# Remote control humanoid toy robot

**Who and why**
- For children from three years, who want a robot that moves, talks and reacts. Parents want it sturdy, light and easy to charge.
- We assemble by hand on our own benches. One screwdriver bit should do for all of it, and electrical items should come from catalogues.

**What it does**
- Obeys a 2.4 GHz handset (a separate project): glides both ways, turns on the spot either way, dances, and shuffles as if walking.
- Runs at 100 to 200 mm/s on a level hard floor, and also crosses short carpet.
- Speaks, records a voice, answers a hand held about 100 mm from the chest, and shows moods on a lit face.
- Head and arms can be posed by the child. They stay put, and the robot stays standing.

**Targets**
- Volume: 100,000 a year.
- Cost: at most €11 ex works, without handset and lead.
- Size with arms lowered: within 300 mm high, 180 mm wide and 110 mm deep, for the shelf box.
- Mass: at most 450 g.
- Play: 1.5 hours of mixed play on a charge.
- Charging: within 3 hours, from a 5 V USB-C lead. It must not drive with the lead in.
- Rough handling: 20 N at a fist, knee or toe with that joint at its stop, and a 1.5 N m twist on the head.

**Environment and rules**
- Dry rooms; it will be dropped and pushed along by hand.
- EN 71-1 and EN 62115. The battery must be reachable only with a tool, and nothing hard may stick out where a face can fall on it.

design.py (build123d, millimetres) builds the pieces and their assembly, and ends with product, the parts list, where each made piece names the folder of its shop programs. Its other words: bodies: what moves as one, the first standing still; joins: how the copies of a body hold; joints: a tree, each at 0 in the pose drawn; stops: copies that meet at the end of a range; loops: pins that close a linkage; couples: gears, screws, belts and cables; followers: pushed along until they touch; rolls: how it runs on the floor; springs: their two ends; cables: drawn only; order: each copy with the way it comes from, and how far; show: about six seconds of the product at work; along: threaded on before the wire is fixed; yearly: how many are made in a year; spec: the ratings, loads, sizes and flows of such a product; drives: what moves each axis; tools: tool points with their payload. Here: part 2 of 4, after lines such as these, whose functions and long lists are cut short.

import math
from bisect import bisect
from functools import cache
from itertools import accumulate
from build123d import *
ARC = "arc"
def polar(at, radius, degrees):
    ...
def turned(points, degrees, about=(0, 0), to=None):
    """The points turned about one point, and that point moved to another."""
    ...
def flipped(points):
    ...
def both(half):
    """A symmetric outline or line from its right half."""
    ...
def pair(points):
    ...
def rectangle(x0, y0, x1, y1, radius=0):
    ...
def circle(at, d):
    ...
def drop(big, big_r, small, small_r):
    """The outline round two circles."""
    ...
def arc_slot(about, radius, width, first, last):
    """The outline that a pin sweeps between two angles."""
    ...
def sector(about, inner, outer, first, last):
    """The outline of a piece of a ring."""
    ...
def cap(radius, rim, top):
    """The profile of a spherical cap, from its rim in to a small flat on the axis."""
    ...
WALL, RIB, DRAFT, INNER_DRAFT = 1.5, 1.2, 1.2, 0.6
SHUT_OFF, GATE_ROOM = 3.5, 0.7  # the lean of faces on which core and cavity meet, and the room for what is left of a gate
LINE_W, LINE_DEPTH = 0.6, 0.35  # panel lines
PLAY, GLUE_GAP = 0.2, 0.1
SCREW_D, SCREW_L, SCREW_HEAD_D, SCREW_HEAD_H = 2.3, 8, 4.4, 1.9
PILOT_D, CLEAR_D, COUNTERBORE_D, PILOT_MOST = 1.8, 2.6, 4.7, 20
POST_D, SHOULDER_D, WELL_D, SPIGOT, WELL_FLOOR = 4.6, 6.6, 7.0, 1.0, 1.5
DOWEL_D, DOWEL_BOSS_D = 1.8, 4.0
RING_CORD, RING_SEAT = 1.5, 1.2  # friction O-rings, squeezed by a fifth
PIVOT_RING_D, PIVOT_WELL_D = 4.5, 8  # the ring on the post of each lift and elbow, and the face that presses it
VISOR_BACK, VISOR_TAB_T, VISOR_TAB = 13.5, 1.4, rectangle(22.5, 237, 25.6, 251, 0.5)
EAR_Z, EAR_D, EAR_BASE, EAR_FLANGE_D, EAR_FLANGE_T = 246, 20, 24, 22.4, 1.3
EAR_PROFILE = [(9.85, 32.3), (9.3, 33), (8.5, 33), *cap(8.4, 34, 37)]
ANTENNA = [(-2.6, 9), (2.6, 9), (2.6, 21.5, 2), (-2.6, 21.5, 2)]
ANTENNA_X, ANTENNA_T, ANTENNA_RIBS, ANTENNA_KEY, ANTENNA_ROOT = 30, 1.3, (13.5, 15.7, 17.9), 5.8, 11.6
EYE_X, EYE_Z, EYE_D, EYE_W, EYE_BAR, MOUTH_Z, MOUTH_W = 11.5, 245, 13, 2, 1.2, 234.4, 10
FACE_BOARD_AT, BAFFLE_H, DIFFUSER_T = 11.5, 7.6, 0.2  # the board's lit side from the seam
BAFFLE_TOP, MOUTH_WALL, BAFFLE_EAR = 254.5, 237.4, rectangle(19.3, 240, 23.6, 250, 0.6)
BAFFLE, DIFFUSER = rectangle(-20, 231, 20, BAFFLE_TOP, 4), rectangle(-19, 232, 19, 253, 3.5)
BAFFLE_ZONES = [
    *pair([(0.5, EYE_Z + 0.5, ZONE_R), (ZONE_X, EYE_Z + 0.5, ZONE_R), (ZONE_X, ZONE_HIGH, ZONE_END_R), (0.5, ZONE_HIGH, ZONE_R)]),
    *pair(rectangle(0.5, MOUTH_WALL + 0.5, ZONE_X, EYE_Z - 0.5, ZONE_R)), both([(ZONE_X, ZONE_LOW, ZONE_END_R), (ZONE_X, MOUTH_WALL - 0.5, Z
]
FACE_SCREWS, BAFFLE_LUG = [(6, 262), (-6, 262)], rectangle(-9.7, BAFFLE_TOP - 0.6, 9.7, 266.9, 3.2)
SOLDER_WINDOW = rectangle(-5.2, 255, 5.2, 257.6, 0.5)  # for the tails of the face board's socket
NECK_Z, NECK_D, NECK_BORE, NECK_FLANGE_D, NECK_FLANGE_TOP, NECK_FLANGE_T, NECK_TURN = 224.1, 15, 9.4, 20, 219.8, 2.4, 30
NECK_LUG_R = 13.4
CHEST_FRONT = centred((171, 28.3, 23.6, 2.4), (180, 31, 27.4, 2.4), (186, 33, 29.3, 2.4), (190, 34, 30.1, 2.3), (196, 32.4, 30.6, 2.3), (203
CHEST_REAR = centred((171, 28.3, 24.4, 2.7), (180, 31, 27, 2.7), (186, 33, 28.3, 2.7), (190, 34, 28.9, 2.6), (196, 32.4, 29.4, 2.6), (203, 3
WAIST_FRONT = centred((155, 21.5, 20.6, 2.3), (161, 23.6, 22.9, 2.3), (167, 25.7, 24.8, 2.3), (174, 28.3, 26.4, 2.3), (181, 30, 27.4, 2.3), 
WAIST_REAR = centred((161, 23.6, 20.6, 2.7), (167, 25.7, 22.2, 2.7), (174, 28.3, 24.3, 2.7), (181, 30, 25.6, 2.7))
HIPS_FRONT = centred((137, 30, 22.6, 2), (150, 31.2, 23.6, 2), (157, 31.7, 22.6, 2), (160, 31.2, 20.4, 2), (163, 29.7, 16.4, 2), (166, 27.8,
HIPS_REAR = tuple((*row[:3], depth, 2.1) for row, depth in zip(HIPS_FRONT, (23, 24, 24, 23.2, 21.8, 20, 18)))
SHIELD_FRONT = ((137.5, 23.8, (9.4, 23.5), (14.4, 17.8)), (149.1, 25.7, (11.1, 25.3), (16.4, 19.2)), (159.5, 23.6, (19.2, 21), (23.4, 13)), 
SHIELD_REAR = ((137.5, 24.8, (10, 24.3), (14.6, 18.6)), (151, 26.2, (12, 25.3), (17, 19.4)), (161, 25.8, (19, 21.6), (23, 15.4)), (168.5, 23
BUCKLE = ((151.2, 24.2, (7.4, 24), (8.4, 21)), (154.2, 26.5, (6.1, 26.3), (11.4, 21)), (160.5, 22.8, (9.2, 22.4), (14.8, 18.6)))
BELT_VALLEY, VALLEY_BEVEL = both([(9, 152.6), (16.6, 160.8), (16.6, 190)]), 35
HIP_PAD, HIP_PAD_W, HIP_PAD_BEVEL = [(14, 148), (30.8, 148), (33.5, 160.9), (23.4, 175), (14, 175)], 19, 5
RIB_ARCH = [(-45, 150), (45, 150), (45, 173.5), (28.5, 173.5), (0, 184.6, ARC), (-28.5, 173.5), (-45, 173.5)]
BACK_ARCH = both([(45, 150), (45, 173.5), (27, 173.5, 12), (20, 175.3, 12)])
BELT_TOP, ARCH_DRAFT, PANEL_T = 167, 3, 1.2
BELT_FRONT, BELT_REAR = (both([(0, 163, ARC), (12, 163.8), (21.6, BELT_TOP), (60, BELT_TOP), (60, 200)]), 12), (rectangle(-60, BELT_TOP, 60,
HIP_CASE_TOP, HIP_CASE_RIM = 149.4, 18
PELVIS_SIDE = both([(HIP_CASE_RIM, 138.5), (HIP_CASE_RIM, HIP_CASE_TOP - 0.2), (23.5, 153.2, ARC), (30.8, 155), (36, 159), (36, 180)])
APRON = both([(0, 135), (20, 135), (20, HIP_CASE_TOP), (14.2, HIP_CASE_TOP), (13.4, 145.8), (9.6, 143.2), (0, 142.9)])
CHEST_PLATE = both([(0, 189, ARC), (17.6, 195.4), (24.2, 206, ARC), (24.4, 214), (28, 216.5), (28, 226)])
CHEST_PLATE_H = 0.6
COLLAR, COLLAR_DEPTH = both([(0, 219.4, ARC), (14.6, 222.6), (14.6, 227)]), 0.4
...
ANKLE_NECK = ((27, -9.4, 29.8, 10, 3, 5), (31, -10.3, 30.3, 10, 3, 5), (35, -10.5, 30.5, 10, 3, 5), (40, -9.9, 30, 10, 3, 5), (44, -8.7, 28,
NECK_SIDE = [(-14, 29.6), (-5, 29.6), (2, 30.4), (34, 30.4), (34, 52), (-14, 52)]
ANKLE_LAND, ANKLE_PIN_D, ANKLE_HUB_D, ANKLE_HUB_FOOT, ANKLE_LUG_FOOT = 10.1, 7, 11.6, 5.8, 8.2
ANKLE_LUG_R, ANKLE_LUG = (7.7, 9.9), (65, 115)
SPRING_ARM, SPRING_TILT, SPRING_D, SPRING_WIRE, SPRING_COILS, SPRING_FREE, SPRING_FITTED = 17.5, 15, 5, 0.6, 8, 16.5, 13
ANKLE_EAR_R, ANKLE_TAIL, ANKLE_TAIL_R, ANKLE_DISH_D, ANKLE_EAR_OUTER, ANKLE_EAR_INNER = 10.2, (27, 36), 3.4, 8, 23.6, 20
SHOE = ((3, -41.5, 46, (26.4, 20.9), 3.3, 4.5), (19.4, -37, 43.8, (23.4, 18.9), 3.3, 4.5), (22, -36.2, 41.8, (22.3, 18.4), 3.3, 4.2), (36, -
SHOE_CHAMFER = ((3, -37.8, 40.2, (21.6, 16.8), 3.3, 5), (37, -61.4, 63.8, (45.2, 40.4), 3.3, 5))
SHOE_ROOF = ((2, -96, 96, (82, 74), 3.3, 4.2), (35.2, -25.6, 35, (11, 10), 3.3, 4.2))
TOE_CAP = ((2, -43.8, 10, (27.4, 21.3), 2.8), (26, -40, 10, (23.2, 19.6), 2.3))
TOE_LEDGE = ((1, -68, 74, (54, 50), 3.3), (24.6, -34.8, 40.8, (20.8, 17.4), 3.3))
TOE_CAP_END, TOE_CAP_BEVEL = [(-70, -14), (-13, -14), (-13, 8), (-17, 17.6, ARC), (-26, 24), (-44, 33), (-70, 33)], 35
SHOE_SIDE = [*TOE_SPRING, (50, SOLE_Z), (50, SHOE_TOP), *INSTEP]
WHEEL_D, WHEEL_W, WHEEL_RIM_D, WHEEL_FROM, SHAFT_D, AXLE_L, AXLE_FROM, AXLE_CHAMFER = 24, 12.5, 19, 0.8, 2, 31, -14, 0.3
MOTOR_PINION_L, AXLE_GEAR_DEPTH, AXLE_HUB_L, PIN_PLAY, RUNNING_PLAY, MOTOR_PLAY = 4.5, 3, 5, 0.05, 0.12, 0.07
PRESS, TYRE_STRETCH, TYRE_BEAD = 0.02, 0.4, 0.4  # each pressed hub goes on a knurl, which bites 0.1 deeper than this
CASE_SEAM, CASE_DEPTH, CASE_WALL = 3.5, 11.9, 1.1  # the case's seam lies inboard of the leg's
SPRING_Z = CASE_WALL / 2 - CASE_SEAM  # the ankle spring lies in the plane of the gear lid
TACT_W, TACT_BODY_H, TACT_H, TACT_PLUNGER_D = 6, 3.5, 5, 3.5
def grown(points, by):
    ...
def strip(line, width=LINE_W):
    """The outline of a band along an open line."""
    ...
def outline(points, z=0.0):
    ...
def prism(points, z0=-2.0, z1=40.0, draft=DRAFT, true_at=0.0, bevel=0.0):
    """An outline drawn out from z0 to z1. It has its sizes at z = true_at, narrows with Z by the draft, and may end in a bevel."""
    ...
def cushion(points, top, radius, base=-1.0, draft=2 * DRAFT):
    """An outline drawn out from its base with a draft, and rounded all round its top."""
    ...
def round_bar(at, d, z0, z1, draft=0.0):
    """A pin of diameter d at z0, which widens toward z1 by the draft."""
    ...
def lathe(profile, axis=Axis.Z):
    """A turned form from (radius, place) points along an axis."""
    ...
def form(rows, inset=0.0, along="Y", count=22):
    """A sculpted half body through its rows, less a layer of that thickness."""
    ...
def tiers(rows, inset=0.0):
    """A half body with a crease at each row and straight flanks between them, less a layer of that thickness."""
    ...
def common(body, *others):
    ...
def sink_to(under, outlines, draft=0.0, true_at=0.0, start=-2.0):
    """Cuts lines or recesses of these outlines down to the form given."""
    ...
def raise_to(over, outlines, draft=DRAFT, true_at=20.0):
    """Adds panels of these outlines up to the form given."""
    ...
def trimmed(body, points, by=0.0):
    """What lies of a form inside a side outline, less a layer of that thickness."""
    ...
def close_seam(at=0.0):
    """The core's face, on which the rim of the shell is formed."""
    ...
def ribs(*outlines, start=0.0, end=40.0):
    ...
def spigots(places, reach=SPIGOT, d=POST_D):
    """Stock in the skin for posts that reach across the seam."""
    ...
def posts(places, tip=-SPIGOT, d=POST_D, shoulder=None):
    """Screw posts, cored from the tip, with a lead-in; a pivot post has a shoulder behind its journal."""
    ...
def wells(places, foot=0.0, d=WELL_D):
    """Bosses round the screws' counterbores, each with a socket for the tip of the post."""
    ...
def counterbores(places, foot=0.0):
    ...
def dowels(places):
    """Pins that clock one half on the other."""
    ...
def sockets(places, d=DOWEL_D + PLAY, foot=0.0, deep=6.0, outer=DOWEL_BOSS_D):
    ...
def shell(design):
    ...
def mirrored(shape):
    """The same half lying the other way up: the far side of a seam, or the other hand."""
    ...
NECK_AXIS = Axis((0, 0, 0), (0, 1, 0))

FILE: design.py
def face_lights():
    """The five lit zones: the outlines of four half rings and of the smile."""
    radius, rise = (EYE_D - EYE_W) / 2, math.degrees(math.asin(EYE_BAR / (EYE_D - EYE_W)))
    halves = [[polar((x, EYE_Z), radius, way * rise), (*polar((x, EYE_Z), radius, way * 90), ARC), polar((x, EYE_Z), radius, way * (180 - rise))] for x in (EYE_X, -EYE_X) for way in (1, -1)]
    smile = [(0.5 - MOUTH_W / 2, MOUTH_Z + 0.9), (0, MOUTH_Z - 0.5, ARC), (MOUTH_W / 2 - 0.5, MOUTH_Z + 0.9)]
    return [strip(line, EYE_W) for line in halves] + [strip(smile, 1.7)]


@cache
def light_baffle():
    """A mask with the five windows, and walls behind it that keep the colours apart. Its ears hold the visor in."""
    with BuildPart() as skin:
        add(cushion(BAFFLE, BAFFLE_H, 0.9, -0.5, DRAFT))
        add(prism(BAFFLE_LUG, -2, RIB))
        add([prism(ear, -2, VISOR_BACK - FACE_BOARD_AT) for ear in pair(BAFFLE_EAR)])
        add([prism(SOLDER_WINDOW, -1, 3, 0), *(round_bar(at, POST_D + PLAY, -1, 3) for at in FACE_SCREWS)], mode=Mode.SUBTRACT)
        add([prism(window, BAFFLE_H - 2, BAFFLE_H + 1, 0) for window in face_lights()], mode=Mode.SUBTRACT)
    with BuildPart() as room:
        add([cushion(zone, BAFFLE_H - RIB, RIB / 2, -0.5, DRAFT) for zone in BAFFLE_ZONES])
        close_seam()
    return skin.part, room.part


def make_light_baffle():
    return shell(light_baffle)


def make_diffuser():
    with BuildPart() as piece:
        with BuildSketch():
            add(Face(outline(DIFFUSER)))
        extrude(amount=DIFFUSER_T)
    return piece.part


def ear_cup():
    """The ear cap, its Z along the ear's axis from the middle of the head."""
    r, inner, flange = EAR_D / 2, EAR_D / 2 - WALL, EAR_BASE + EAR_FLANGE_T
    with BuildPart() as skin:
        add(lathe([(0, EAR_BASE - 1), (EAR_FLANGE_D / 2, EAR_BASE - 1), (EAR_FLANGE_D / 2, flange), (r, flange), *EAR_PROFILE]))
    with BuildPart() as room:
        add(lathe([(0, EAR_BASE - 1), (inner, EAR_BASE - 1), (inner - 0.15, 30.8), (6.9, 31.5), *cap(6.8, 32.4, 34.6)]))
        close_seam(EAR_BASE)
    return skin.part, room.part


def antenna_ear():
    """The right ear, of soft TPE so that the antenna bends: its blade stands on a root that keys into the head's seam."""
    cup, hollow = ear_cup()
    with BuildPart() as skin:
        add(cup)
        add(prism(ANTENNA, ANTENNA_X, ANTENNA_X + ANTENNA_T, true_at=ANTENNA_X))
        add([prism(rectangle(-1.7, z, 1.7, z + 0.9, 0.3), ANTENNA_X + 0.5, ANTENNA_X + ANTENNA_T + 0.3, 0) for z in ANTENNA_RIBS])
        add(prism(rectangle(-ANTENNA_KEY / 2, 9, ANTENNA_KEY / 2, ANTENNA_ROOT), EAR_BASE - 1, ANTENNA_X + 0.5, true_at=EAR_BASE))
    with BuildPart() as room:
        add(hollow)
        add(prism(rectangle(-5, ANTENNA_ROOT - 0.2, 5, 23), EAR_BASE - 1, ANTENNA_X, SHUT_OFF, ANTENNA_X))
    return skin.part, room.part


def make_ear():
    return shell(ear_cup)


def make_antenna_ear():
    return shell(antenna_ear)


# ======== Torso
def on_shoulder(points):
    """Points of the left pod's frame, as they lie on the torso."""
    return turned(points, SHOULDER_TILT, to=SHOULDER)


def shoulder_axes():
    tilt = math.radians(SHOULDER_TILT)
    return [Axis((side * SHOULDER[0], SHOULDER[1], 0), (side * math.cos(tilt), math.sin(tilt), 0)) for side in (1, -1)]


def above_belt(belt, by=0.0):
    """All that lies above the belt's bevelled top."""
    line, slope = belt
    return prism(grown(line, by / math.cos(math.radians(slope))), draft=-slope)


def below_chest(arch_line, by=0.0):
    return prism(grown(arch_line, by), draft=-ARCH_DRAFT)


def shield(rows, inset=0.0):
    """A faceted body with a crease at each row, less a layer of that thickness."""
    plan = lambda middle, crest, foot: grown(both([(0, middle, ARC), crest, foot, (foot[0] + 1, -3)]), -inset)
    return Solid.make_loft([Plane.XZ.offset(-place) * outline(plan(*row)) for place, *row in rows], ruled=True)


def pelvis(front, inset):
    """Round hips with a bevelled pad on each, and a shield whose crests run up to the pads. In front the buckle stands in the shield's valley."""
    if front:
        add(shield(SHIELD_FRONT, inset).cut(prism(grown(BELT_VALLEY, 1.2 * inset), 15, 30, -VALLEY_BEVEL, 24)))
    else:
        add(shield(SHIELD_REAR, inset))
    add(form(HIPS_FRONT if front else HIPS_REAR, inset, count=12))
    if front:
        add(shield(BUCKLE, 1.2 * inset))
    add([prism(grown(pad, -inset), -2, HIP_PAD_W / 2 - inset, 2, bevel=HIP_PAD_BEVEL - inset) for pad in pair(HIP_PAD)])
    add(prism(grown(PELVIS_SIDE, -0.9 * inset), -4, draft=SHUT_OFF if inset else DRAFT), mode=Mode.INTERSECT)
    add(above_belt(BELT_FRONT if front else BELT_REAR, inset), mode=Mode.SUBTRACT)


def torso_form(front, inset=0.0):
    """Pelvis and chest, joined by a waist that is set back for the black panel."""
    chest, waist, arch_line = (CHEST_FRONT, WAIST_FRONT, RIB_ARCH) if front else (CHEST_REAR, WAIST_REAR, BACK_ARCH)
    pelvis(front, inset)
    add(form(waist, PANEL_T + GLUE_GAP + inset, count=8))
    add(form(chest, inset).cut(below_chest(arch_line, inset)))


def thrust_collars():
    add([lathe([(0, POD_FACE - 2), (POD_FLANGE_D / 2 + 0.5, POD_FACE - 2), (POD_FLANGE_D / 2 + 0.1, POD_FACE - 0.2), (0, POD_FACE - 0.1)], axis) for axis in shoulder_axes()])


def bearing_seats():
    """Half bores for the neck and the shoulder pegs, each with a seat for its friction ring."""
    ribs(rectangle(-NECK_FLANGE_D / 2 - 0.4, NECK_FLANGE_TOP + 0.3, NECK_FLANGE_D / 2 + 0.4, 226), *pair(on_shoulder(rectangle(POD_FLANGE + 0.3, -POD_FLANGE_D / 2 - 0.7, POD_FACE, POD_FLANGE_D / 2 + 0.7))), start=-1)
    r, top = NECK_D / 2, NECK_FLANGE_TOP + 2.3
    add(lathe([(0, 218), (r + RING_SEAT, 218), (r + RING_SEAT, top - 0.05), (r + 0.15, top), (r + 0.15, 226), (0, 229)], NECK_AXIS))
    r, end = POD_PEG_D / 2, POD_FLANGE + 2.3
    add([lathe([(0, POD_FLANGE - 1), (r + RING_SEAT, POD_FLANGE - 1), (r + RING_SEAT, end - 0.05), (r + 0.15, end), (r + 0.15, POD_FACE + 1), (0, POD_FACE + 4)], axis) for axis in shoulder_axes()])


def stop_block(rib, plane, inner, first, last):
    """What lies of a rib between two radial stop faces and outside a flange. The plane stands square to the joint's axis, its Y along the pull."""
    between = Solid.extrude(plane.offset(-30) * Face(outline(sector((0, 0), inner, 40, first + 0.2, last - 0.2))), plane.z_dir * 60)
    block = prism(rib, 0, 40, -INNER_DRAFT).intersect(between).solids()[0]
    add([block, block.mirror(Plane.YZ)], mode=Mode.SUBTRACT)


def neck_stops():
    reach = polar((0, 0), NECK_LUG_R + 0.3, NECK_TURN)[0]
    stop_block(rectangle(reach - 3.6, NECK_FLANGE_TOP - NECK_FLANGE_T, reach, NECK_Z - 1), Plane((0, NECK_Z, 0), (1, 0, 0), (0, -1, 0)), NECK_FLANGE_D / 2 + 0.3, NECK_TURN, 180 - NECK_TURN)


def swing_stops():
    """A saddle behind each pod's flange. The flange's wide quadrant meets one face of it or the other."""
    first, last = SWING[1] - 90 - DRAFT, SWING[0] + 180
    low, high = (polar((0, 0), POD_LUG_R + 0.3, angle)[0] for angle in (last, first))
    plane = Plane((*SHOULDER, 0), polar((0, 0), 1, 90 + SHOULDER_TILT), polar((0, 0), 1, SHOULDER_TILT))
    stop_block(on_shoulder(rectangle(POD_FLANGE - POD_FLANGE_T, low, POD_FLANGE + 1, high)), plane, POD_FLANGE_D / 2 + 0.3, first, last)


def hip_ledges():
    """A flat seat for each hook of the hip case."""
    add(prism(rectangle(-HOOK_LIP - 0.4, HOOK_LEDGE - 1, HOOK_LIP + 0.4, HOOK_LEDGE + 4), -1, HOOK_SPAN[1] + LEG_Y + 1, INNER_DRAFT))
    ribs(*pair(rectangle(HOOK_IN + HOOK_T + 0.5, HIP_CASE_TOP + 0.6, HOOK_LIP + 1.5, HOOK_LEDGE)))


@cache
def torso_front():
    port_seat = rectangle(-PORT_PITCH - 5.6, PORT_Z - 5.6, PORT_PITCH + 5.6, PORT_Z + 5.6, 5)
    with BuildPart() as skin:
        torso_form(True)
        sink_to(form(CHEST_FRONT, LINE_DEPTH), [*pair(strip(RIB_LINE)), *pair(strip(FLANK_LINE_FRONT))])
        raise_to(form(CHEST_FRONT, -CHEST_PLATE_H), [CHEST_PLATE])
        sink_to(form(CHEST_FRONT, 0.05), [strip(PORT_BROW), BREAST_RECESS, *pair(CHEST_MARK)], start=10)
        sink_to(form(CHEST_FRONT, 0.05), [grown(COLLAR, 0.05)], DRAFT, 20)
        sink_to(form(CHEST_FRONT, COLLAR_DEPTH), [grown(COLLAR, -0.3)], DRAFT, 20, start=10)
        add(prism(APRON, draft=-INNER_DRAFT), mode=Mode.SUBTRACT)
        thrust_collars()
        add([round_bar(at, PEG_D + PLAY, 15, 30) for at in BELLY_PEGS], mode=Mode.SUBTRACT)
        add(round_bar(MIC_AT, MIC_DUCT_D, MIC_SEAT - 1, 30), mode=Mode.SUBTRACT)
        add([round_bar(at, PORT_D + PLAY / 2, PORT_SEAT - 1, 34, INNER_DRAFT) for at in PORTS], mode=Mode.SUBTRACT)
        add(prism(grown(KEY, PLAY), KEY_SEAT - 1, 27, -INNER_DRAFT, KEY_SEAT), mode=Mode.SUBTRACT)
        spigots(TORSO_SCREWS)
        spigots(TORSO_DOWELS, 2, DOWEL_D)
    with BuildPart() as room:
        torso_form(True, WALL)
        bearing_seats()
        close_seam()
        neck_stops()
        hip_ledges()
        posts(TORSO_SCREWS)
        posts([PELVIS_SCREW], HIP_TAB_AT - HIP_TAB_T / 2 - SPIGOT + PLAY, shoulder=HIP_TAB_AT + HIP_TAB_T / 2)
        posts(SENSOR_SCREWS, SENSOR_BOARD_AT)
        posts(MAIN_SCREWS, MAIN_BOARD_AT)
        dowels(TORSO_DOWELS)
        ribs(port_seat, start=PORT_SEAT)
        ribs(grown(KEY, 1.2), start=KEY_SEAT)
        sockets([MIC_AT], MIC_D + GLUE_GAP, MIC_SEAT - MIC_H, MIC_H, MIC_D + 2.2)
    return skin.part, room.part


@cache
def torso_rear():
    cell_w, cell_h, _ = CELL_SIZE
    with BuildPart() as skin:
        torso_form(False)
        add(form(CHEST_REAR, -0.8).intersect(prism(BACK_TRIANGLE, 10, draft=5, true_at=28)).solids())
        add(shield(SHIELD_REAR, -0.5).intersect(prism(SEAT_PLATE, 10, draft=5, true_at=26)).solids())
        sink_to(form(CHEST_REAR, LINE_DEPTH), [grown(BACK_TRIANGLE, -1.5), strip(BACK_SMILE), *pair(strip(FLANK_LINE_REAR))])
        sink_to(form(CHEST_REAR, 0.2), pair(LOUVRE_FRAME), DRAFT, 20)
        sink_to(form(CHEST_REAR, 0.55), [*LOUVRES, *map(flipped, LOUVRES)], DRAFT, 20)
        sink_to(shield(SHIELD_REAR, 0.45), [BELT_RECESS], start=10)
        add([prism(strip(slot, 1), 24, 32, 0) for slot in BACK_SLOTS], mode=Mode.SUBTRACT)
        add(prism(APRON, draft=-INNER_DRAFT), mode=Mode.SUBTRACT)
        thrust_collars()
        add([round_bar(at, PEG_D + PLAY, 17, 30) for at in BAND_PEGS], mode=Mode.SUBTRACT)
        spigots([PELVIS_SCREW], HIP_TAB_AT, WELL_D)
        counterbores(TORSO_SCREWS)
        counterbores([PELVIS_SCREW], HIP_TAB_T / 2 - HIP_TAB_AT)
    with BuildPart() as room:
        torso_form(False, WALL)
        bearing_seats()
        close_seam()
        swing_stops()
        hip_ledges()
        wells(TORSO_SCREWS)
        wells([PELVIS_SCREW], HIP_TAB_T / 2 - HIP_TAB_AT)
        sockets(TORSO_DOWELS)
        r, seat = SPEAKER_D / 2 + GLUE_GAP, SPEAKER_SEAT
        add(Pos(*SPEAKER_AT) * lathe([(r + 0.06, seat - 2.5), (r + 1.1, seat - 2.5), (r + 1.4, 35), (r - 1.2, 35), (r - 0.9, seat), (r, seat)]), mode=Mode.SUBTRACT)
        ribs(*pair(rectangle(3, CELL_Z - cell_h / 2 - 0.8, 3 + RIB, CELL_Z + cell_h / 2 + 0.8)), *pair(rectangle(11.5, CELL_Z - cell_h / 2, 11.5 + RIB, CELL_Z + cell_h / 2)), start=CELL_SEAT)
        ribs(*pair(rectangle(cell_w / 2 + 0.3, CELL_Z - 7, cell_w / 2 + 0.3 + RIB, CELL_Z + 7)), *(rectangle(-9, z, 9, z + RIB) for z in (CELL_Z + cell_h / 2 + 0.3, CELL_Z - cell_h / 2 - 0.3 - RIB)), start=CELL_COVER_AT + 0.1)
        posts(CELL_SCREWS, CELL_COVER_AT)
    return skin.part, room.part


def black_panel(waist, arch_line, belt, pegs):
    """The skin of a black panel on the waist; its room is the chest, the belt and the waist under it, less its pegs."""
    with BuildPart() as skin:
        add(form(waist, count=8))
    with BuildPart() as room:
        add(prism(rectangle(-50, 140, 50, 198), -1, 39, 0))
        add(below_chest(arch_line, -GLUE_GAP).intersect(above_belt(belt, -GLUE_GAP)).solids(), mode=Mode.SUBTRACT)
        add(form(waist, PANEL_T, count=8))
        close_seam()
        add([round_bar(at, PEG_D, tip, 30, 0.3) for at, tip in pegs], mode=Mode.SUBTRACT)
    return skin.part, room.part


@cache
def belly_panel():
    plain, hollow = black_panel(WAIST_FRONT, RIB_ARCH, BELT_FRONT, [(at, 20) for at in BELLY_PEGS])
    with BuildPart() as skin:
        add(plain)
        sink_to(form(WAIST_FRONT, 0.25, count=8), [strip(BELLY_LINE), BELLY_WINDOW], start=10)
        add([prism(grown(KEY, PLAY), 18, 30, 0), round_bar(MIC_AT, MIC_PORT_D, 20, 30)], mode=Mode.SUBTRACT)
    return skin.part, hollow


@cache
def waist_band():
    return black_panel(WAIST_REAR, BACK_ARCH, BELT_REAR, [(at, 19) for at in BAND_PEGS])


@cache
def belly_key():
    """A triangular cap with a flange behind the wall and a stem that ends just short of the tact switch."""
    stem_end = MAIN_BOARD_AT + TACT_H + KEY_GAP
    with BuildPart() as skin:
        add(form(WAIST_FRONT, -0.4, count=8).intersect(prism(KEY, KEY_SEAT - 0.5, 30, INNER_DRAFT, 23)).solids())
        add(prism(grown(KEY, 1), KEY_SEAT - 2, KEY_SEAT, 0))
        add(round_bar((0, KEY_Z), 4, stem_end - 1, KEY_SEAT - 1))
    with BuildPart() as room:
        add(form(WAIST_FRONT, 0.9, count=8).intersect(prism(grown(KEY, -1), KEY_SEAT - 2, 30, INNER_DRAFT, 23)).solids())
        close_seam(KEY_SEAT - 1)
        ribs(rectangle(-4.5, KEY_Z - 0.5, 4.5, KEY_Z + 0.5), start=KEY_SEAT - 0.5)
        add(round_bar((0, KEY_Z), 2.2, stem_end, 30, INNER_DRAFT), mode=Mode.SUBTRACT)
    return skin.part, room.part


def make_torso_front():
    return shell(torso_front)


def make_torso_rear():
    return mirrored(shell(torso_rear))


def make_belly_panel():
    return shell(belly_panel)


def make_waist_band():
    return mirrored(shell(waist_band))


def make_belly_key():
    return shell(belly_key)


def make_port_lens():
    """A cap of black PC that passes infrared. The sensor shroud holds its flange against the chest."""
    r, flange, face = PORT_D / 2, PORT_FLANGE_T, PORT_FACE - PORT_SEAT + PORT_FLANGE_T
    with BuildPart() as piece:
        with BuildSketch(Plane.XZ):
            add(Face(outline([(r - 1.1, 0), (PORT_FLANGE_D / 2, 0), (PORT_FLANGE_D / 2, flange), (r, flange), (r - 0.06, face, 0.5), (2.4, face), *cap(2.2, face - 0.3, face + 0.3), (0, face - LENS_T), (r - 1.25, face - LENS_T)])))
        revolve(axis=Axis.Z)
    return piece.part


def make_sensor_shroud():
    """Carbon-black ABS, opaque to infrared: a tube round each emitter and round the receiver, from the board right up to the window of its lens."""
    foot, window = PORT_SEAT - PORT_FLANGE_T - SENSOR_BOARD_AT, PORT_FACE - PORT_SEAT + PORT_FLANGE_T - LENS_T - 0.1
    tube, bore, nozzle, eye = SHROUD_TUBE_D / 2, SHROUD_BORE / 2, SHROUD_NOZZLE_D / 2, SHROUD_EYE_D / 2
    places = [(x, 0) for x, _ in PORTS]
    with BuildPart() as piece:
        with BuildSketch():
            SlotCenterToCenter(2 * PORT_PITCH, PORT_D + 0.8)
        extrude(amount=-RIB)
        add([Pos(*at) * lathe([(0, -foot), (tube - 0.08, -foot), (tube, -0.5), (nozzle + 0.1, -0.5), (nozzle + 0.1, 0), (nozzle, window - 0.3), (nozzle - 0.3, window), (0, window)]) for at in places])
        add([Pos(*at) * lathe([(0, -foot), (bore, -foot), (bore - 0.05, -2), (eye + 0.06, -RIB), (eye - 0.06, window), (0, window)]) for at in places], mode=Mode.SUBTRACT)
    return piece.part


def make_cell_cover():
    """It lies on the fence of the cell's bay."""
    w, h, ear = CELL_SIZE[0] / 2 + 0.3 + RIB, CELL_SIZE[1] / 2 + 0.3 + RIB, CELL_SCREWS[0][0] + 3.2
    with BuildPart() as piece:
        add(prism(both([(w, -h, 2), (w, -6, 1.5), (ear, -2.8, 2), (ear, 2.8, 2), (w, 6, 1.5), (w, h, 2)]), 0, WALL, bevel=0.4))
        add([round_bar((x, 0), CLEAR_D, -1, WALL + 1) for x, _ in CELL_SCREWS], mode=Mode.SUBTRACT)
    return piece.part

# ======== Hip case and rocker
def fitting_pocket(at, seat, size, mouth):
    """Ribs round the body of the switch or the flange of the socket, and its mouth in the floor. The rib toward the rocker is low."""
    (w, h, length), out = size, math.copysign(1, at)
    near, far, top = at - out * (w / 2 + 0.15), at + out * (w / 2 + 0.15), seat + h + 0.1
    ribs(rectangle(near - out * RIB, 125, near, seat + 1.1), rectangle(near - out * 3.2, 125, far + out * 2, seat - 0.08))
    ribs(rectangle(far, 125, far + out * RIB, top + RIB - 0.1), start=SPIGOT + PLAY)
    ribs(rectangle(at - out * 0.4, top, far + out * 0.5, top + RIB), start=length / 2 - 1.3)
    ribs(rectangle(at - RIB / 2, 125, at + RIB / 2, top + 0.5), start=length / 2 + 0.1)
    add(prism(rectangle(at - mouth[0] / 2, 124, at + mouth[0] / 2, seat + 0.5), -1, mouth[1] / 2, SHUT_OFF, mouth[1] / 2 - 1))


def lengthwise(points):
    """An outline of (height, half width), drawn through the whole length of the hip case."""
    return Solid.extrude(Plane.YZ.offset(-30) * Face(outline(points)), (60, 0, 0))


def hip_case_form(inset=0.0):
    bevel = prism(grown(CASE_BEVEL, -inset / math.cos(math.radians(CASE_BEVEL_LEAN))), -2, CASE_BEVEL_AT + 7, CASE_BEVEL_LEAN, CASE_BEVEL_AT)
    add(common(prism(grown(CASE_PANEL, -inset), -2, 20), bevel))
    add(prism(grown(CASE_CHEEK, -inset), -2, 20, CHEEK_LEAN, HIP_COLLAR))
    add(lengthwise(grown(CASE_FRONT, -inset)), mode=Mode.INTERSECT)


def hip_case(with_wells):
    """Each half has a conical peg for its thigh, a collar for the links' pin, and a hook and half a tab for the torso."""
    side, tab_x, root, tip = LEG_X - LINK_T / 2 - PLAY, -LEG_Y - HIP_TAB_AT, HIP_ROOT_D / 2, HIP_PEG_D / 2
    tab = lambda low, high: rectangle(tab_x - HIP_TAB_T / 2, low, tab_x + HIP_TAB_T / 2, high)
    hook = lambda low, high, by=0.0: rectangle(HOOK_SPAN[0] - by, low, HOOK_SPAN[1] + by, high)
    swept, guide, lip = STRIDE - math.degrees(PLAY / 2 / ROCKER_DROP), ROCKER_HUB_L / 2 + PLAY, HOOK_LEDGE + PLAY
    bore, free, bearing = (LINK_PEG_D + (RUNNING_PLAY if with_wells else -PRESS)) / 2, (LINK_PEG_D + PLAY) / 2, PINTLE_D / 2 + RIB
    with BuildPart() as skin:
        hip_case_form()
        add(prism(rectangle(-30, 120, 30, HIP_CASE_TOP - 0.05), -3, draft=INNER_DRAFT), mode=Mode.INTERSECT)
        add(prism(GROIN_PLATE, -2, 4.8, bevel=0.5))
        add(common(prism(tab(147, PELVIS_SCREW[1] + 5.2), -2, 12, INNER_DRAFT), lengthwise(HIP_TAB)))
        add([prism(hook(148, lip + HOOK_T), HOOK_IN - 1, HOOK_IN + HOOK_T, DRAFT, HOOK_IN), prism(hook(lip, lip + HOOK_T), HOOK_IN, HOOK_LIP, DRAFT, HOOK_IN)])
        add(Pos(*HIP) * lathe([(0, 14), (root + 0.75, 14), (root + 0.7, HIP_COLLAR), (root + 0.05, HIP_COLLAR), (root, HIP_COLLAR + 3), (tip + 0.06, LEG_X + HIP_HUB_FOOT - 0.5), (tip, HIP_PEG_END - 0.4), (tip - 0.4, HIP_PEG_END), (0, HIP_PEG_END)]))
        add(round_bar(LINK_TOP, LINK_COLLAR_D, side, 16, DRAFT))
        add([round_bar(HIP, PILOT_D + 0.06, HIP_PEG_END + 0.1, HIP_PEG_END - SCREW_L - 1, -0.5), Pos(*LINK_TOP) * lathe([(0, 14), (bore, 14), (bore, HIP_COLLAR), (free, HIP_COLLAR + 0.3), (free + 0.08, side - 0.3), (free + 0.3, side + 0.1), (0, side + 0.1)])], mode=Mode.SUBTRACT)
        add(prism(arc_slot(HIP, ROCKER_DROP, ROCKER_PIN_D + PLAY + 0.08, -90 - swept, -90 + swept), 11.5, 20, -INNER_DRAFT, 14), mode=Mode.SUBTRACT)
        add(prism(CASE_WINDOW, 13, 20, -INNER_DRAFT, 15), mode=Mode.SUBTRACT)
        if with_wells:
            counterbores(HIP_SCREWS)
        else:
            spigots(HIP_SCREWS)
            spigots([HIP], 2, HIP_NOSE_D)
    with BuildPart() as room:
        hip_case_form(WALL)
        add(lengthwise(APRON_WAY))
        add(prism(hook(149, lip + HOOK_T + 1, 0.5), -1, HOOK_IN, SHUT_OFF, HOOK_IN))
        close_seam()
        (wells if with_wells else posts)(HIP_SCREWS)
        ribs(tab(145, 160), rectangle(-bearing, 125, bearing, ROCKER_Z - guide), rectangle(-bearing, ROCKER_Z + guide, bearing, HIP[1] - 1.8))
        add(prism(tab(145.3, 160), 3, 20, -SHUT_OFF, 3), mode=Mode.SUBTRACT)  # the tab's gusset
        ribs(rectangle(tab_x, 146.8, HOOK_SPAN[1] - 0.08, HIP_CASE_TOP + 0.5), start=HOOK_IN, end=20)
        ribs(hook(148, lip + HOOK_T, -0.08), start=HOOK_IN, end=20)
        add(round_bar(HIP, HIP_TUBE_D, 0, 20, INNER_DRAFT), mode=Mode.SUBTRACT)
        if with_wells:
            add(round_bar(HIP, HIP_NOSE_D + PLAY, 2.2, -1, INNER_DRAFT))
        else:
            ribs(strip([polar(HIP_SCREWS[1], reach, -35) for reach in (1.4, 5)], 3), start=9)
            add(Pos(*HIP) * lathe([(0, -2), (HIP_NOSE_D / 2 - 0.3, -2), (HIP_NOSE_D / 2, -1.7), (HIP_NOSE_D / 2 + 0.03, 1), (0, 1)]), mode=Mode.SUBTRACT)
        add(round_bar(HIP, HIP_CORE_D, -3, HIP_PEG_END - SCREW_L - 1 - WALL, -INNER_DRAFT))
        fitting_pocket(SWITCH_AT, SWITCH_SEAT, SWITCH_BODY, (SWITCH_KNOB + 0.6, SWITCH_KNOB + SWITCH_TRAVEL + 0.8))
        add(prism(rectangle(SWITCH_AT - SWITCH_DISH[0] / 2, 123, SWITCH_AT + SWITCH_DISH[0] / 2, SWITCH_SEAT - 1.4), -1, SWITCH_DISH[1] / 2, SHUT_OFF, SWITCH_DISH[1] / 3))  # a finger's room round the knob
        fitting_pocket(USB_AT, USB_SEAT, USB_FLANGE, (USB_SHELL[0] + PLAY, USB_SHELL[1] + PLAY))
        add(Solid.make_cylinder(PINTLE_D / 2 + 0.1, PINTLE_L + 0.4, Plane((0, ROCKER_Z - PINTLE_L / 2 - 0.2, 0), z_dir=(0, 1, 0))))
        add(Solid.make_cylinder(POST_D / 2 + 0.12, 4, Plane((tab_x - 2, PELVIS_SCREW[1], 0), z_dir=(1, 0, 0))))
    return skin.part, room.part


def hip_case_left():
    return hip_case(False)


def hip_case_right():
    return hip_case(True)


def make_hip_case_left():
    return shell(hip_case_left)


def make_hip_case_right():
    return mirrored(shell(hip_case_right))


def make_rocker():
    """Sends one thigh back as the other advances. Each fork has two crowned jaws and a round throat."""
    gap, edge, waist = ROCKER_PIN_D / 2 + 0.17, ROCKER_W / 2, ROCKER_WAIST / 2
    tip, root = (polar((ROCKER_ARM, gap + ROCKER_JAW_R), ROCKER_JAW_R, angle) for angle in (-68, -106))
    jaw = [root, (ROCKER_ARM, gap, ARC), tip, (tip[0], edge, 2.4), (8, edge), (6.2, waist)]
    with BuildPart() as piece:
        with BuildSketch():
            add(Face(outline(both([*((x, -y, *rest) for x, y, *rest in jaw[::-1]), (root[0] - 1.5, 0, ARC), *jaw]))))
        extrude(amount=ROCKER_T / 2, both=True)
        Cylinder(ROCKER_HUB_D / 2, ROCKER_HUB_L)
        Cylinder(PINTLE_D / 2, PINTLE_L)
        chamfer(piece.edges().group_by(Axis.Z)[0] + piece.edges().group_by(Axis.Z)[-1], 0.2)
        add(lathe([(0, -5), (0.8, -5), (0.72, 0), (0.8, 5), (0, 5)]), mode=Mode.SUBTRACT)
    return piece.part


def make_rocker_pin():
    """Knurled where it is pressed into the thigh. Its free end works the rocker, and is the hip's stop in a slot of the hip case."""
    with BuildPart() as piece:
        Cylinder(ROCKER_PIN_D / 2, ROCKER_PIN_L, align=(Align.CENTER, Align.CENTER, Align.MIN))
        chamfer(piece.edges().filter_by(GeomType.CIRCLE), AXLE_CHAMFER)
    return piece.part


# ======== Arms
def pod(front):
    """A shoulder pod: a flanged peg for the torso, and a slot in which the upper arm lifts. One quadrant of the flange is wider: the swing's stop."""
    r, half, flange_end = POD_PEG_D / 2, ARM_NECK_T / 2 + 0.3, POD_FLANGE - POD_FLANGE_T
    side, edge = rectangle(POD_FACE, -20, 20, 20), ARM_NECK_W / 2 - half
    flange_r, ring_face = POD_LUG_R if front else POD_FLANGE_D / 2, DISC_T / 2 + RING_SEAT
    ends = [turned([(way * edge, 0), (way * edge, -22)], angle) for way, angle in zip((-1, 1), LIFT)]
    with BuildPart() as skin:
        add(trimmed(form(POD, along="X"), side))
        add(form(POD, -POD_RIM_H, "X").intersect(prism(POD_RIM, draft=4, true_at=11)).solids())
        add(lathe([(0, flange_end), (flange_r, flange_end + 0.15), (flange_r, POD_FLANGE - 0.08), (r, POD_FLANGE), (r, POD_FACE + 1), (0, POD_FACE + 1)], Axis.X))
        if front:
            add(prism(rectangle(flange_end - 1, 0, POD_FLANGE + 1, 12), -12, 12, -DRAFT).cut(Solid.make_cylinder(POD_FLANGE_D / 2, 10, Plane.YZ.offset(flange_end - 3))), mode=Mode.SUBTRACT)
            spigots([(0, 0)], ring_face + SPIGOT)
            spigots([POD_DOWEL], 2, DOWEL_D)
        else:
            counterbores([(0, 0)], ring_face)
    with BuildPart() as room:
        add(trimmed(form(POD, WALL, "X"), side, WALL))
        add(prism([*ends[0], (22, -22), *ends[1][::-1]], -2, half - 0.05, 0))
        add([Solid.make_cylinder(half, 22, Plane((*a, 0), z_dir=Vector(*b) - Vector(*a))) for a, b in ends])
        add(lathe([(0, flange_end - 2), (POD_BORE / 2, flange_end - 1), (POD_BORE / 2, flange_end + 8.5), (0, flange_end + 8.5)], Axis.X))
        close_seam()
        if front:
            posts([(0, 0)], -ring_face - SPIGOT, shoulder=DISC_T / 2)
            dowels([POD_DOWEL])
        else:
            wells([(0, 0)], ring_face, PIVOT_WELL_D)
            sockets([POD_DOWEL], deep=8)
    return skin.part, room.part


def pod_front():
    return pod(True)


def pod_rear():
    return pod(False)


def elbow_side(far, front_angle):
    """A side outline whose edges run out from the elbow's axis: they are its stops."""
    return [(-14, far), (-14, ELBOW[1] + 14 * math.tan(math.radians(front_angle))), ELBOW, (14, ELBOW[1]), (14, far)]


def tongue(at, radius, top):
    return [(at[0] - radius, top), (at[0] - radius, at[1]), (at[0], at[1] - radius, ARC), (at[0] + radius, at[1]), (at[0] + radius, top)]


def shoulder_disc(inset):
    """The disc that turns in the pod, and the neck that leads down from it to the cuff."""
    t, neck_t, neck_w = DISC_T / 2 - inset, ARM_NECK_T / 2 - inset, ARM_NECK_W / 2 - inset
    add(lathe([(0, -t), (DISC_R - DISC_T / 2, -t), (DISC_R - inset, 0, ARC), (DISC_R - DISC_T / 2, t), (0, t)], Axis.X))
    section = [(-neck_t, -1), (neck_t, -1), (neck_t, neck_w - neck_t), (0, neck_w, ARC), (-neck_t, neck_w - neck_t)]
    add(Solid.extrude(Plane.XZ * Face(outline(section)), (0, CUFF_TOP - 2.5, 0)))


def upper_arm(outer):
    """At a lift stop one half bears the load alone, so three full-depth webs run from the eye through its neck and on into the cuff."""
    side, t = elbow_side(CUFF_TOP, ELBOW_BEND / 2), ELBOW_TONGUE_T / 2
    with BuildPart() as skin:
        add(trimmed(form(CUFF, count=12), side))
        add(prism(CUFF_FLAT, draft=-DRAFT), mode=Mode.SUBTRACT)
        add(round_bar(ELBOW, 2 * ELBOW_EAR_R + 0.5, t - 0.2, 12, DRAFT), mode=Mode.SUBTRACT)
        add(prism(circle(ELBOW, 2 * ELBOW_TONGUE_R), -2, t))
        shoulder_disc(0)
        add(round_bar(ELBOW, POST_D + 0.35, 1, t + 1), mode=Mode.SUBTRACT)
        if outer:
            spigots([CUFF_SCREW])
        else:
            counterbores([CUFF_SCREW])
    with BuildPart() as room:
        add(trimmed(form(CUFF, WALL, count=12), side, WALL))
        add(round_bar(ELBOW, 2 * ELBOW_EAR_R + 2.9, t - WALL - 0.1, 12, DRAFT), mode=Mode.SUBTRACT)
        add(prism(circle(ELBOW, 2 * (ELBOW_TONGUE_R - WALL)), -2, t - WALL))
        shoulder_disc(WALL)
        add(Solid.make_cylinder(POST_D / 2 + 0.18, DISC_T + 2, Plane((-DISC_T / 2 - 1, 0, 0), z_dir=(1, 0, 0))))
        close_seam()
        (posts if outer else wells)([CUFF_SCREW])
        ribs(*pair(rectangle(NECK_WEB_T / 2 + NECK_SLIT, CUFF_RIB_END, ARM_NECK_T / 2 - 0.3, NECK_WEB_TOP)), rectangle(-NECK_WEB_T / 2, CUFF_SCREW[1] + 1.5, NECK_WEB_T / 2, NECK_WEB_TOP), start=0.05)
        if not outer:
            add(round_bar(CUFF_SCREW, POST_D + PLAY, -1, SPIGOT))
    return skin.part, room.part


def upper_arm_outer():
    return upper_arm(True)


def upper_arm_inner():
    return upper_arm(False)


def elbow_block(outer):
    """The upper arm's tongue turns on its post, against a friction ring; a tab below takes the forearm's upper post."""
    side, t, wrist_screw = elbow_side(WRIST, -ELBOW_BEND / 2), ELBOW_TONGUE_T / 2, FOREARM_SCREWS[0][1]
    dish = ELBOW_EAR_H - ELBOW_DISH
    with BuildPart() as skin:
        add(trimmed(form(ELBOW_BLOCK, count=8), side))
        add(prism(circle(ELBOW, 2 * ELBOW_EAR_R), -1, ELBOW_EAR_H, true_at=t, bevel=1.1).cut(Solid.make_cylinder(ELBOW_DISH_R, 20, Plane((-10, ELBOW[1], dish + ELBOW_DISH_R), (0, 0, 1), (1, 0, 0)))))
        add(prism(rectangle(-WRIST_TAB_T / 2, wrist_screw - 5.2, WRIST_TAB_T / 2, WRIST + 1), -2, WRIST_TAB_W / 2, INNER_DRAFT))
        if outer:
            add(prism(rectangle(-ARM_RIB_W / 2, WRIST + 0.05, ARM_RIB_W / 2, ELBOW[1] - ELBOW_EAR_R - 0.3), 7.9, ARM_RIB_H, bevel=0.9))
            add(Pos(*ELBOW) * lathe([(2.3, dish + 0.5), (2.7, dish - 0.3), (3.3, dish - 0.3), (3.7, dish + 0.5)]), mode=Mode.SUBTRACT)
            spigots([ELBOW], t + RING_SEAT + SPIGOT)
            spigots([ELBOW_DOWEL], 2, DOWEL_D)
        else:
            counterbores([ELBOW], t + RING_SEAT)
    with BuildPart() as room:
        add(trimmed(form(ELBOW_BLOCK, WALL, count=8), side, WALL))
        add(prism(circle(ELBOW, 2 * (ELBOW_EAR_R - WALL)), 1, dish - WALL, true_at=t))
        add(prism(circle(ELBOW, 2 * ELBOW_EAR_R + 0.2), -2, t + 0.1, SHUT_OFF, t))
        add(Solid.make_cylinder(POST_D / 2 + 0.12, 5, Plane((-2.5, wrist_screw, 0), z_dir=(1, 0, 0))))
        if outer:
            add(prism(rectangle(WALL - ARM_RIB_W / 2, WRIST + WALL + 0.2, ARM_RIB_W / 2 - WALL, ELBOW[1] - ELBOW_EAR_R - 1.8), 5, ARM_RIB_H - WALL))
        close_seam()
        if outer:
            posts([ELBOW], -t - RING_SEAT - SPIGOT, shoulder=t)
            dowels([ELBOW_DOWEL])
        else:
            wells([ELBOW], t + RING_SEAT, PIVOT_WELL_D)
            sockets([ELBOW_DOWEL], deep=5)
        # Two ribs from the tab's root to the side walls; one of them is broken by the dowel
        line = lambda *ends: [polar(ELBOW_DOWEL, reach, ELBOW_RIB_LEAN) for reach in ends]
        ribs(strip(flipped(line(-6.6, 5)), RIB), strip(line(-6.6, -1.2), RIB), strip(line(1.2, 5), RIB), start=0.05)
    return skin.part, room.part


def elbow_outer():
    return elbow_block(True)


def elbow_inner():
    return elbow_block(False)


def forearm(front):
    """Gauntlet and closed fist in one. Thumb and finger joints are cored from the palm."""
    rib, t, (wrist_screw, hand_screw) = [(6, WRIST - 0.25), (6, -76), (ARM_RIB_H, -74.5, 2), (ARM_RIB_H, WRIST - 0.25)], WRIST_TAB_T / 2, FOREARM_SCREWS
    with BuildPart() as skin:
        add(trimmed(form(FOREARM), GAUNTLET))
        add(prism(rib, -2, ARM_RIB_W / 2, bevel=1.4))
        add(prism(PALM, -2, PALM_H, bevel=0.9))
        add(cushion(MIDDLE_FINGER, MIDDLE_FINGER_H, 1.7))
        for joint, high in (*FINGER, (THUMB, THUMB_H)):
            add(cushion(joint, high, FINGER_EDGE))
        add(round_bar(KNUCKLE_MARK, KNUCKLE_MARK_D, FINGER[0][1] - LINE_DEPTH, THUMB_H, 15), mode=Mode.SUBTRACT)
        if front:
            sink_to(form(FOREARM, LINE_DEPTH), [strip(GAUNTLET_SLOT, 1.1)], start=8)
            spigots([hand_screw])
            spigots([wrist_screw], t + SPIGOT)
        else:
            counterbores([hand_screw])
            counterbores([wrist_screw], t)
    with BuildPart() as room:
        add(trimmed(form(FOREARM, WALL), GAUNTLET, WALL))
        add(prism(PALM_ROOM, -2, PALM_H - WALL))
        for joint, high in FINGER[::2]:
            add(prism(grown(joint, -WALL - 0.2), -2, high - WALL - 0.2, bevel=0.6))
        add(prism(THUMB_ROOM, -2, THUMB_H - 2))
        add(prism(rectangle(5, -72, ARM_RIB_H - WALL, WRIST - 2), -2, ARM_RIB_W / 2 - WALL))
        add(prism(rectangle(-WRIST_TAB_W / 2 - 0.1, WRIST - 3, WRIST_TAB_W / 2 + 0.1, WRIST + 1), -2, t + 0.1, 0))
        close_seam()
        if front:
            posts([hand_screw])
            posts([wrist_screw], PLAY - t - SPIGOT, shoulder=t)
        else:
            wells([hand_screw])
            wells([wrist_screw], t)
            ribs(rectangle(hand_screw[0] - 4.6, hand_screw[1] - 3, hand_screw[0] - 2.6, hand_screw[1] + 2.4), start=PALM_H - WALL - 0.4)
        ribs(rectangle(-2.2, wrist_screw[1] + 2.45, 2.2, WRIST - 1), start=t + 0.15)
    return skin.part, room.part


def forearm_front():
    return forearm(True)


def forearm_rear():
    return forearm(False)


# ======== Legs
def thigh(outer):
    rows, t, scallop = THIGH_OUTER if outer else THIGH_INNER, KNEE_TONGUE_T / 2, 2 * KNEE_EAR_R + 1
    washer_seat, rocker_pin, grip = HIP_PEG_END - LEG_X - PLAY, (HIP[0], ROCKER_Z), (ROCKER_PIN_D - PRESS) / 2
    with BuildPart() as skin:
        add(trimmed(form(rows), THIGH_SIDE))
        add(round_bar(KNEE, scallop, t - 0.2, 18, DRAFT), mode=Mode.SUBTRACT)
        add(prism(tongue(KNEE, KNEE_TONGUE_R, 102), -2, t))
        add(round_bar(KNEE, POST_D + (0.75 if outer else 0.4), 5, t + 1), mode=Mode.SUBTRACT)  # the knee's post is thicker at its root
        if outer:
            add(round_bar(HIP, HIP_WASHER_D + 0.4, washer_seat, 16, INNER_DRAFT), mode=Mode.SUBTRACT)
            add([round_bar(at, PEG_D + PLAY, 9.5, 16) for at in TRIM_PEGS], mode=Mode.SUBTRACT)
            counterbores([THIGH_SCREW])
        else:
            add(Pos(*rocker_pin) * lathe([(0, ROCKER_PIN_FOOT), (grip, ROCKER_PIN_FOOT), (grip, ROCKER_PIN_FOOT + ROCKER_KNURL_L + AXLE_CHAMFER), (grip + 0.04, 11.2), (grip + 0.5, 12.7), (0, 12.7)]), mode=Mode.SUBTRACT)
            add(round_bar(THIGH_LEAD, LEAD_PAD_D, LEAD_PAD_TOP, LEAD_PAD_FOOT, 15))
            add([prism(PEG_WINDOW, -1, 16, -DRAFT), round_bar(HIP, HIP_ROOT_D + 1.7, LEG_X - HIP_COLLAR - 0.1, 14)], mode=Mode.SUBTRACT)
            add([round_bar(HIP, HIP_ROOT_D + 0.4, 6, 14), prism(turned(tongue(THIGH_LEAD, LEAD_WAY_W / 2, THIGH_LEAD[1] + 4.5), LEAD_ANGLE + 90, THIGH_LEAD), 6, 14, -INNER_DRAFT, 9)], mode=Mode.SUBTRACT)
            spigots([THIGH_SCREW])
            spigots(THIGH_DOWELS, 2, DOWEL_D)
    with BuildPart() as room:
        add(trimmed(form(rows, WALL), THIGH_SIDE, WALL))
        add(round_bar(KNEE, scallop + 2 * WALL, t - WALL - 0.2, 18, DRAFT), mode=Mode.SUBTRACT)
        add(prism(tongue(KNEE, KNEE_TONGUE_R - WALL, 104), -2, t - WALL))
        add([prism(window, -2, LINK_T / 2 + 0.3, SHUT_OFF, LINK_T / 3) for window in (KNEE_WINDOW, HIP_WINDOW)])
        add(prism(KNEE_WIRE_SLOT, -2, 2))
        close_seam()
        if outer:
            r = HIP_PEG_D / 2 + 0.15
            add(Pos(*HIP) * lathe([(r + 0.3, HIP_HUB_FOOT), (5.4, HIP_HUB_FOOT), (5.7, 20), (0, 20), (0, washer_seat + 0.5), (r, washer_seat + 0.5), (r + 0.04, HIP_HUB_FOOT + 0.3)]), mode=Mode.SUBTRACT)
            wells([THIGH_SCREW])
            sockets(THIGH_DOWELS, deep=7)
        else:
            posts([THIGH_SCREW])
            dowels(THIGH_DOWELS)
            ribs(rectangle(-18, ROCKER_Z - WALL / 2, 18, ROCKER_Z + WALL / 2), start=LINK_T / 2 + 0.4)
            add(round_bar(rocker_pin, ROCKER_BOSS_D, ROCKER_PIN_FOOT - WALL, 16, INNER_DRAFT), mode=Mode.SUBTRACT)
    return skin.part, room.part


def thigh_outer():
    return thigh(True)


def thigh_inner():
    return thigh(False)


def thigh_trim():
    """The blue fish tail: a rounded stem and two bulbous lobes. It covers the thigh's screw; the hip's screw is reached through its hole."""
    stem = lambda inset: Pos(0, 0, TRIM_BASE) * form(TRIM_STEM, inset)
    with BuildPart() as skin:
        add(stem(0))
        add(cushion(TRIM_TAIL, TRIM_LOBE_TOP, TRIM_LOBE_EDGE, TRIM_BASE + 3))
        add(round_bar(HIP, TRIM_HOLE_D, 8, 20, DRAFT), mode=Mode.SUBTRACT)
    with BuildPart() as room:
        add(form(THIGH_OUTER, -GLUE_GAP))
        add(trimmed(stem(WALL), TRIM_HOLLOW))
        add(cushion(grown(TRIM_TAIL, -WALL), TRIM_LOBE_TOP - WALL, TRIM_LOBE_EDGE - WALL, TRIM_BASE + 3))
        add([round_bar(at, PEG_D, 11, 20, INNER_DRAFT) for at in TRIM_PEGS], mode=Mode.SUBTRACT)
    return skin.part, room.part


def make_leg_link():
    """With the thigh it forms a parallelogram. Drawn from its upper eye; an I section."""
    bar = turned(LINK, 0, LINK_TOP, (0, 0))
    eyes = [(0, 0), (0, KNEE[1] - HIP[1])]
    with BuildPart() as piece:
        add(prism(bar, 0, LINK_T / 2 - 0.1))
        add([prism(circle(at, LINK_EYE_D), 0, LINK_T / 2) for at in eyes])
        add(prism(strip(turned(LINK_WEB, 0, LINK_TOP, (0, 0)), 1.6), WALL / 2, LINK_T, -DRAFT), mode=Mode.SUBTRACT)
        add([Pos(*at) * lathe([(0, 0), (LINK_PEG_D / 2 + 0.16, 0), (LINK_PEG_D / 2 + 0.19, LINK_T / 2 - 0.3), (LINK_PEG_D / 2 + 0.5, LINK_T / 2), (0, LINK_T / 2)]) for at in eyes], mode=Mode.SUBTRACT)
        mirror(about=Plane.XY)
    return piece.part


def make_link_pin():
    """Knurled under the left collar of the hip case."""
    with BuildPart() as piece:
        Cylinder(LINK_PEG_D / 2, LINK_PIN_L, align=(Align.CENTER, Align.CENTER, Align.MIN))
        chamfer(piece.edges().filter_by(GeomType.CIRCLE), AXLE_CHAMFER)
    return piece.part


def ring_groove(at, d, face):
    add(Pos(*at) * lathe([(d / 2 - 0.7, face + 0.1), (d / 2 - 0.3, face - 0.4), (d / 2 + 0.3, face - 0.4), (d / 2 + 0.7, face + 0.1)]), mode=Mode.SUBTRACT)


def by_spring(points):
    """Points along and across the ankle spring, from its middle, as they lie on the leg."""
    return turned(points, SPRING_TILT, (0, -SPRING_ARM), ANKLE)


def spring_cradle(middle, rim):
    """A box that reaches to the side of the gear lid's tongue. Its end walls seat the spring, behind a lead-in; its side walls are hollowed for it."""
    end, r, start = SPRING_FITTED / 2, SPRING_D / 2 + PLAY, by_spring([(-SPRING_FITTED / 2, 0)])[0]
    box, core = by_spring(rectangle(-end - WALL, -r - 0.9, end + WALL, r + 0.9, 0.8)), by_spring(rectangle(-end, 0.8 - r, end, r - 0.8))
    add(prism(box, rim, 40, -INNER_DRAFT, rim).cut(prism(core, rim - 1, 41, INNER_DRAFT, middle + r)), mode=Mode.SUBTRACT)
    add(prism(core, rim - 0.1, rim + 0.6, 35, rim + 0.5))
    add(Solid.make_cylinder(r, SPRING_FITTED, Plane((*start, middle), z_dir=polar((0, 0), 1, SPRING_TILT))))

def shin(outer):
    rows, t, link = CALF_OUTER if outer else CALF_INNER, KNEE_TONGUE_T / 2 + PLAY, LINK_T / 2 + PLAY
    ear, scallop = KNEE_EAR_OUTER if outer else KNEE_EAR_INNER, drop(ANKLE, ANKLE_EAR_R + 0.5, ANKLE_TAIL, ANKLE_TAIL_R + 2.3)
    bore, swept, spring_z = ANKLE_PIN_D / 2 + 0.12, ANKLE_LEAN + 0.3, SPRING_Z if outer else -SPRING_Z
    with BuildPart() as skin:
        add(trimmed(form(rows), CALF_SIDE))
        if outer:
            sink_to(form(rows, 0.45), CALF_SCOOPS, DRAFT, 12, start=3)
            sink_to(form(rows, LINE_DEPTH), [strip(line) for line in CALF_LINES], start=10)
        sink_to(form(rows, LINE_DEPTH), [strip(CALF_CREASE, 0.8)], start=5)
        add(prism(scallop, 9, 22, -DRAFT, 9), mode=Mode.SUBTRACT)
        add(trimmed(form(ANKLE_NECK, count=8), NECK_SIDE))
        add(round_bar(ANKLE, ANKLE_HUB_D + 0.1, ANKLE_HUB_FOOT - 1, ANKLE_LAND))
        add(prism(KNEE_BLOCK, -2, KNEE_BLOCK_H, bevel=2.2))
        add(Solid.make_loft([outline(drop(KNEE, KNEE_EAR_R - 0.3, KNEE_TAIL, KNEE_TAIL_R), t), outline(drop(KNEE, KNEE_EAR_R - 0.6, polar(KNEE, 1, -7), KNEE_EAR_R - 1.4), ear - 1.2)], ruled=True))
        add([prism(circle(KNEE, 2 * KNEE_EAR_R), t, ear, 2, t, bevel=1.1), round_bar(KNEE, WELL_D + 1, -1, t + 1)])
        ring_groove(KNEE, KNEE_RING_D, ear)
        add(Pos(*ANKLE) * lathe([(0, 4), (bore - 0.08, 4), (bore, ANKLE_LAND - 0.4), (bore + 0.5, ANKLE_LAND + 0.1), (0, ANKLE_LAND + 0.1)]), mode=Mode.SUBTRACT)
        add(prism(sector(ANKLE, ANKLE_LUG_R[0] - 0.3, ANKLE_LUG_R[1] + 0.3, ANKLE_LUG[0] - swept, ANKLE_LUG[1] + swept), 7, 11, 0), mode=Mode.SUBTRACT)
        if outer:
            spigots([KNEE], t + SPIGOT)
            spigots([LINK_LOW], link + 2, LINK_PEG_D)
            spigots([SHIN_SCREW])
            spigots([SHIN_DOWEL], 2, DOWEL_D)
            spigots(by_spring([(0, 0)]), -SPRING_Z, SPRING_FITTED + 5)
        else:
            counterbores([KNEE], t)
            counterbores([SHIN_SCREW])
    with BuildPart() as room:
        add(trimmed(form(rows, WALL), CALF_SIDE, WALL))
        add(prism(grown(scallop, WALL), 9 - WALL, 22, -DRAFT, 9), mode=Mode.SUBTRACT)
        add(form(ANKLE_NECK, WALL, count=8))
        add(prism(KNEE_BLOCK_ROOM, -2, KNEE_BLOCK_H - WALL, bevel=1.3))
        add(prism(circle(KNEE, 2 * (KNEE_EAR_R - WALL)), t - 1, ear - WALL, 2, t, bevel=0.8))
        add(prism(tongue(KNEE, KNEE_EAR_R + 0.4, 105), -2, t, SHUT_OFF, t))
        add(prism(rectangle(8, 94, LINK_LOW[0] + 5, 102), -2, link + 0.1, SHUT_OFF, LINK_T / 3))
        close_seam()
        add(round_bar(ANKLE, ANKLE_HUB_D - 0.1, ANKLE_HUB_FOOT, 12, INNER_DRAFT), mode=Mode.SUBTRACT)
        spring_cradle(spring_z, spring_z + CASE_WALL / 2 + 0.4)
        if outer:
            posts([KNEE], -t - SPIGOT, shoulder=t)
            posts([LINK_LOW], -link - 1.5, LINK_PEG_D, link)
            posts([SHIN_SCREW])
            dowels([SHIN_DOWEL])
        else:
            wells([KNEE], t)
            sockets([LINK_LOW], LINK_PEG_D + PLAY, link, 5, SHOULDER_D)
            wells([SHIN_SCREW])
            sockets([SHIN_DOWEL], deep=8)
    return skin.part, room.part


def shin_outer():
    return shin(True)


def shin_inner():
    return shin(False)


def make_ankle_spring():
    with BuildPart() as piece:
        with BuildSketch():
            Circle(SPRING_D / 2)
            Circle(SPRING_D / 2 - SPRING_WIRE, mode=Mode.SUBTRACT)
        extrude(amount=SPRING_FITTED)
    return piece.part


def ankle_ear(top, inset=0.0):
    """A drop-shaped cup: round at its face, with a tail that runs back to the shin's neck."""
    rim, nose = ANKLE_LAND + 0.3, polar(ANKLE, 1.6, 8)
    levels = [(rim - inset, ANKLE_EAR_R, ANKLE_TAIL, ANKLE_TAIL_R), (top - 1.3 - inset / 2, ANKLE_EAR_R - 0.5, nose, ANKLE_EAR_R - 1.3), (top - inset, ANKLE_EAR_R - 1.7 + inset / 2, nose, ANKLE_EAR_R - 2.5 + inset / 2)]
    return Solid.make_loft([outline(drop(ANKLE, r - inset, tail, tail_r - inset * 1.1), z) for z, r, tail, tail_r in levels], ruled=True)


def shoe(outer, inset=0.0):
    """Flanks with a ledge round the heel, and a toe cap whose ledge dips where it stands out furthest. A chamfer runs round the sole and a bevel round the top."""
    half = lambda rows: tiers([(*row[:3], row[3][not outer], *row[4:]) for row in rows], inset)
    add(half(SHOE))
    add(common(half(TOE_CAP), half(TOE_LEDGE), prism(grown(TOE_CAP_END, -inset), draft=TOE_CAP_BEVEL, true_at=22)))
    for bound in (half(SHOE_CHAMFER), half(SHOE_ROOF), prism(grown(SHOE_SIDE, -inset))):
        add(bound, mode=Mode.INTERSECT)
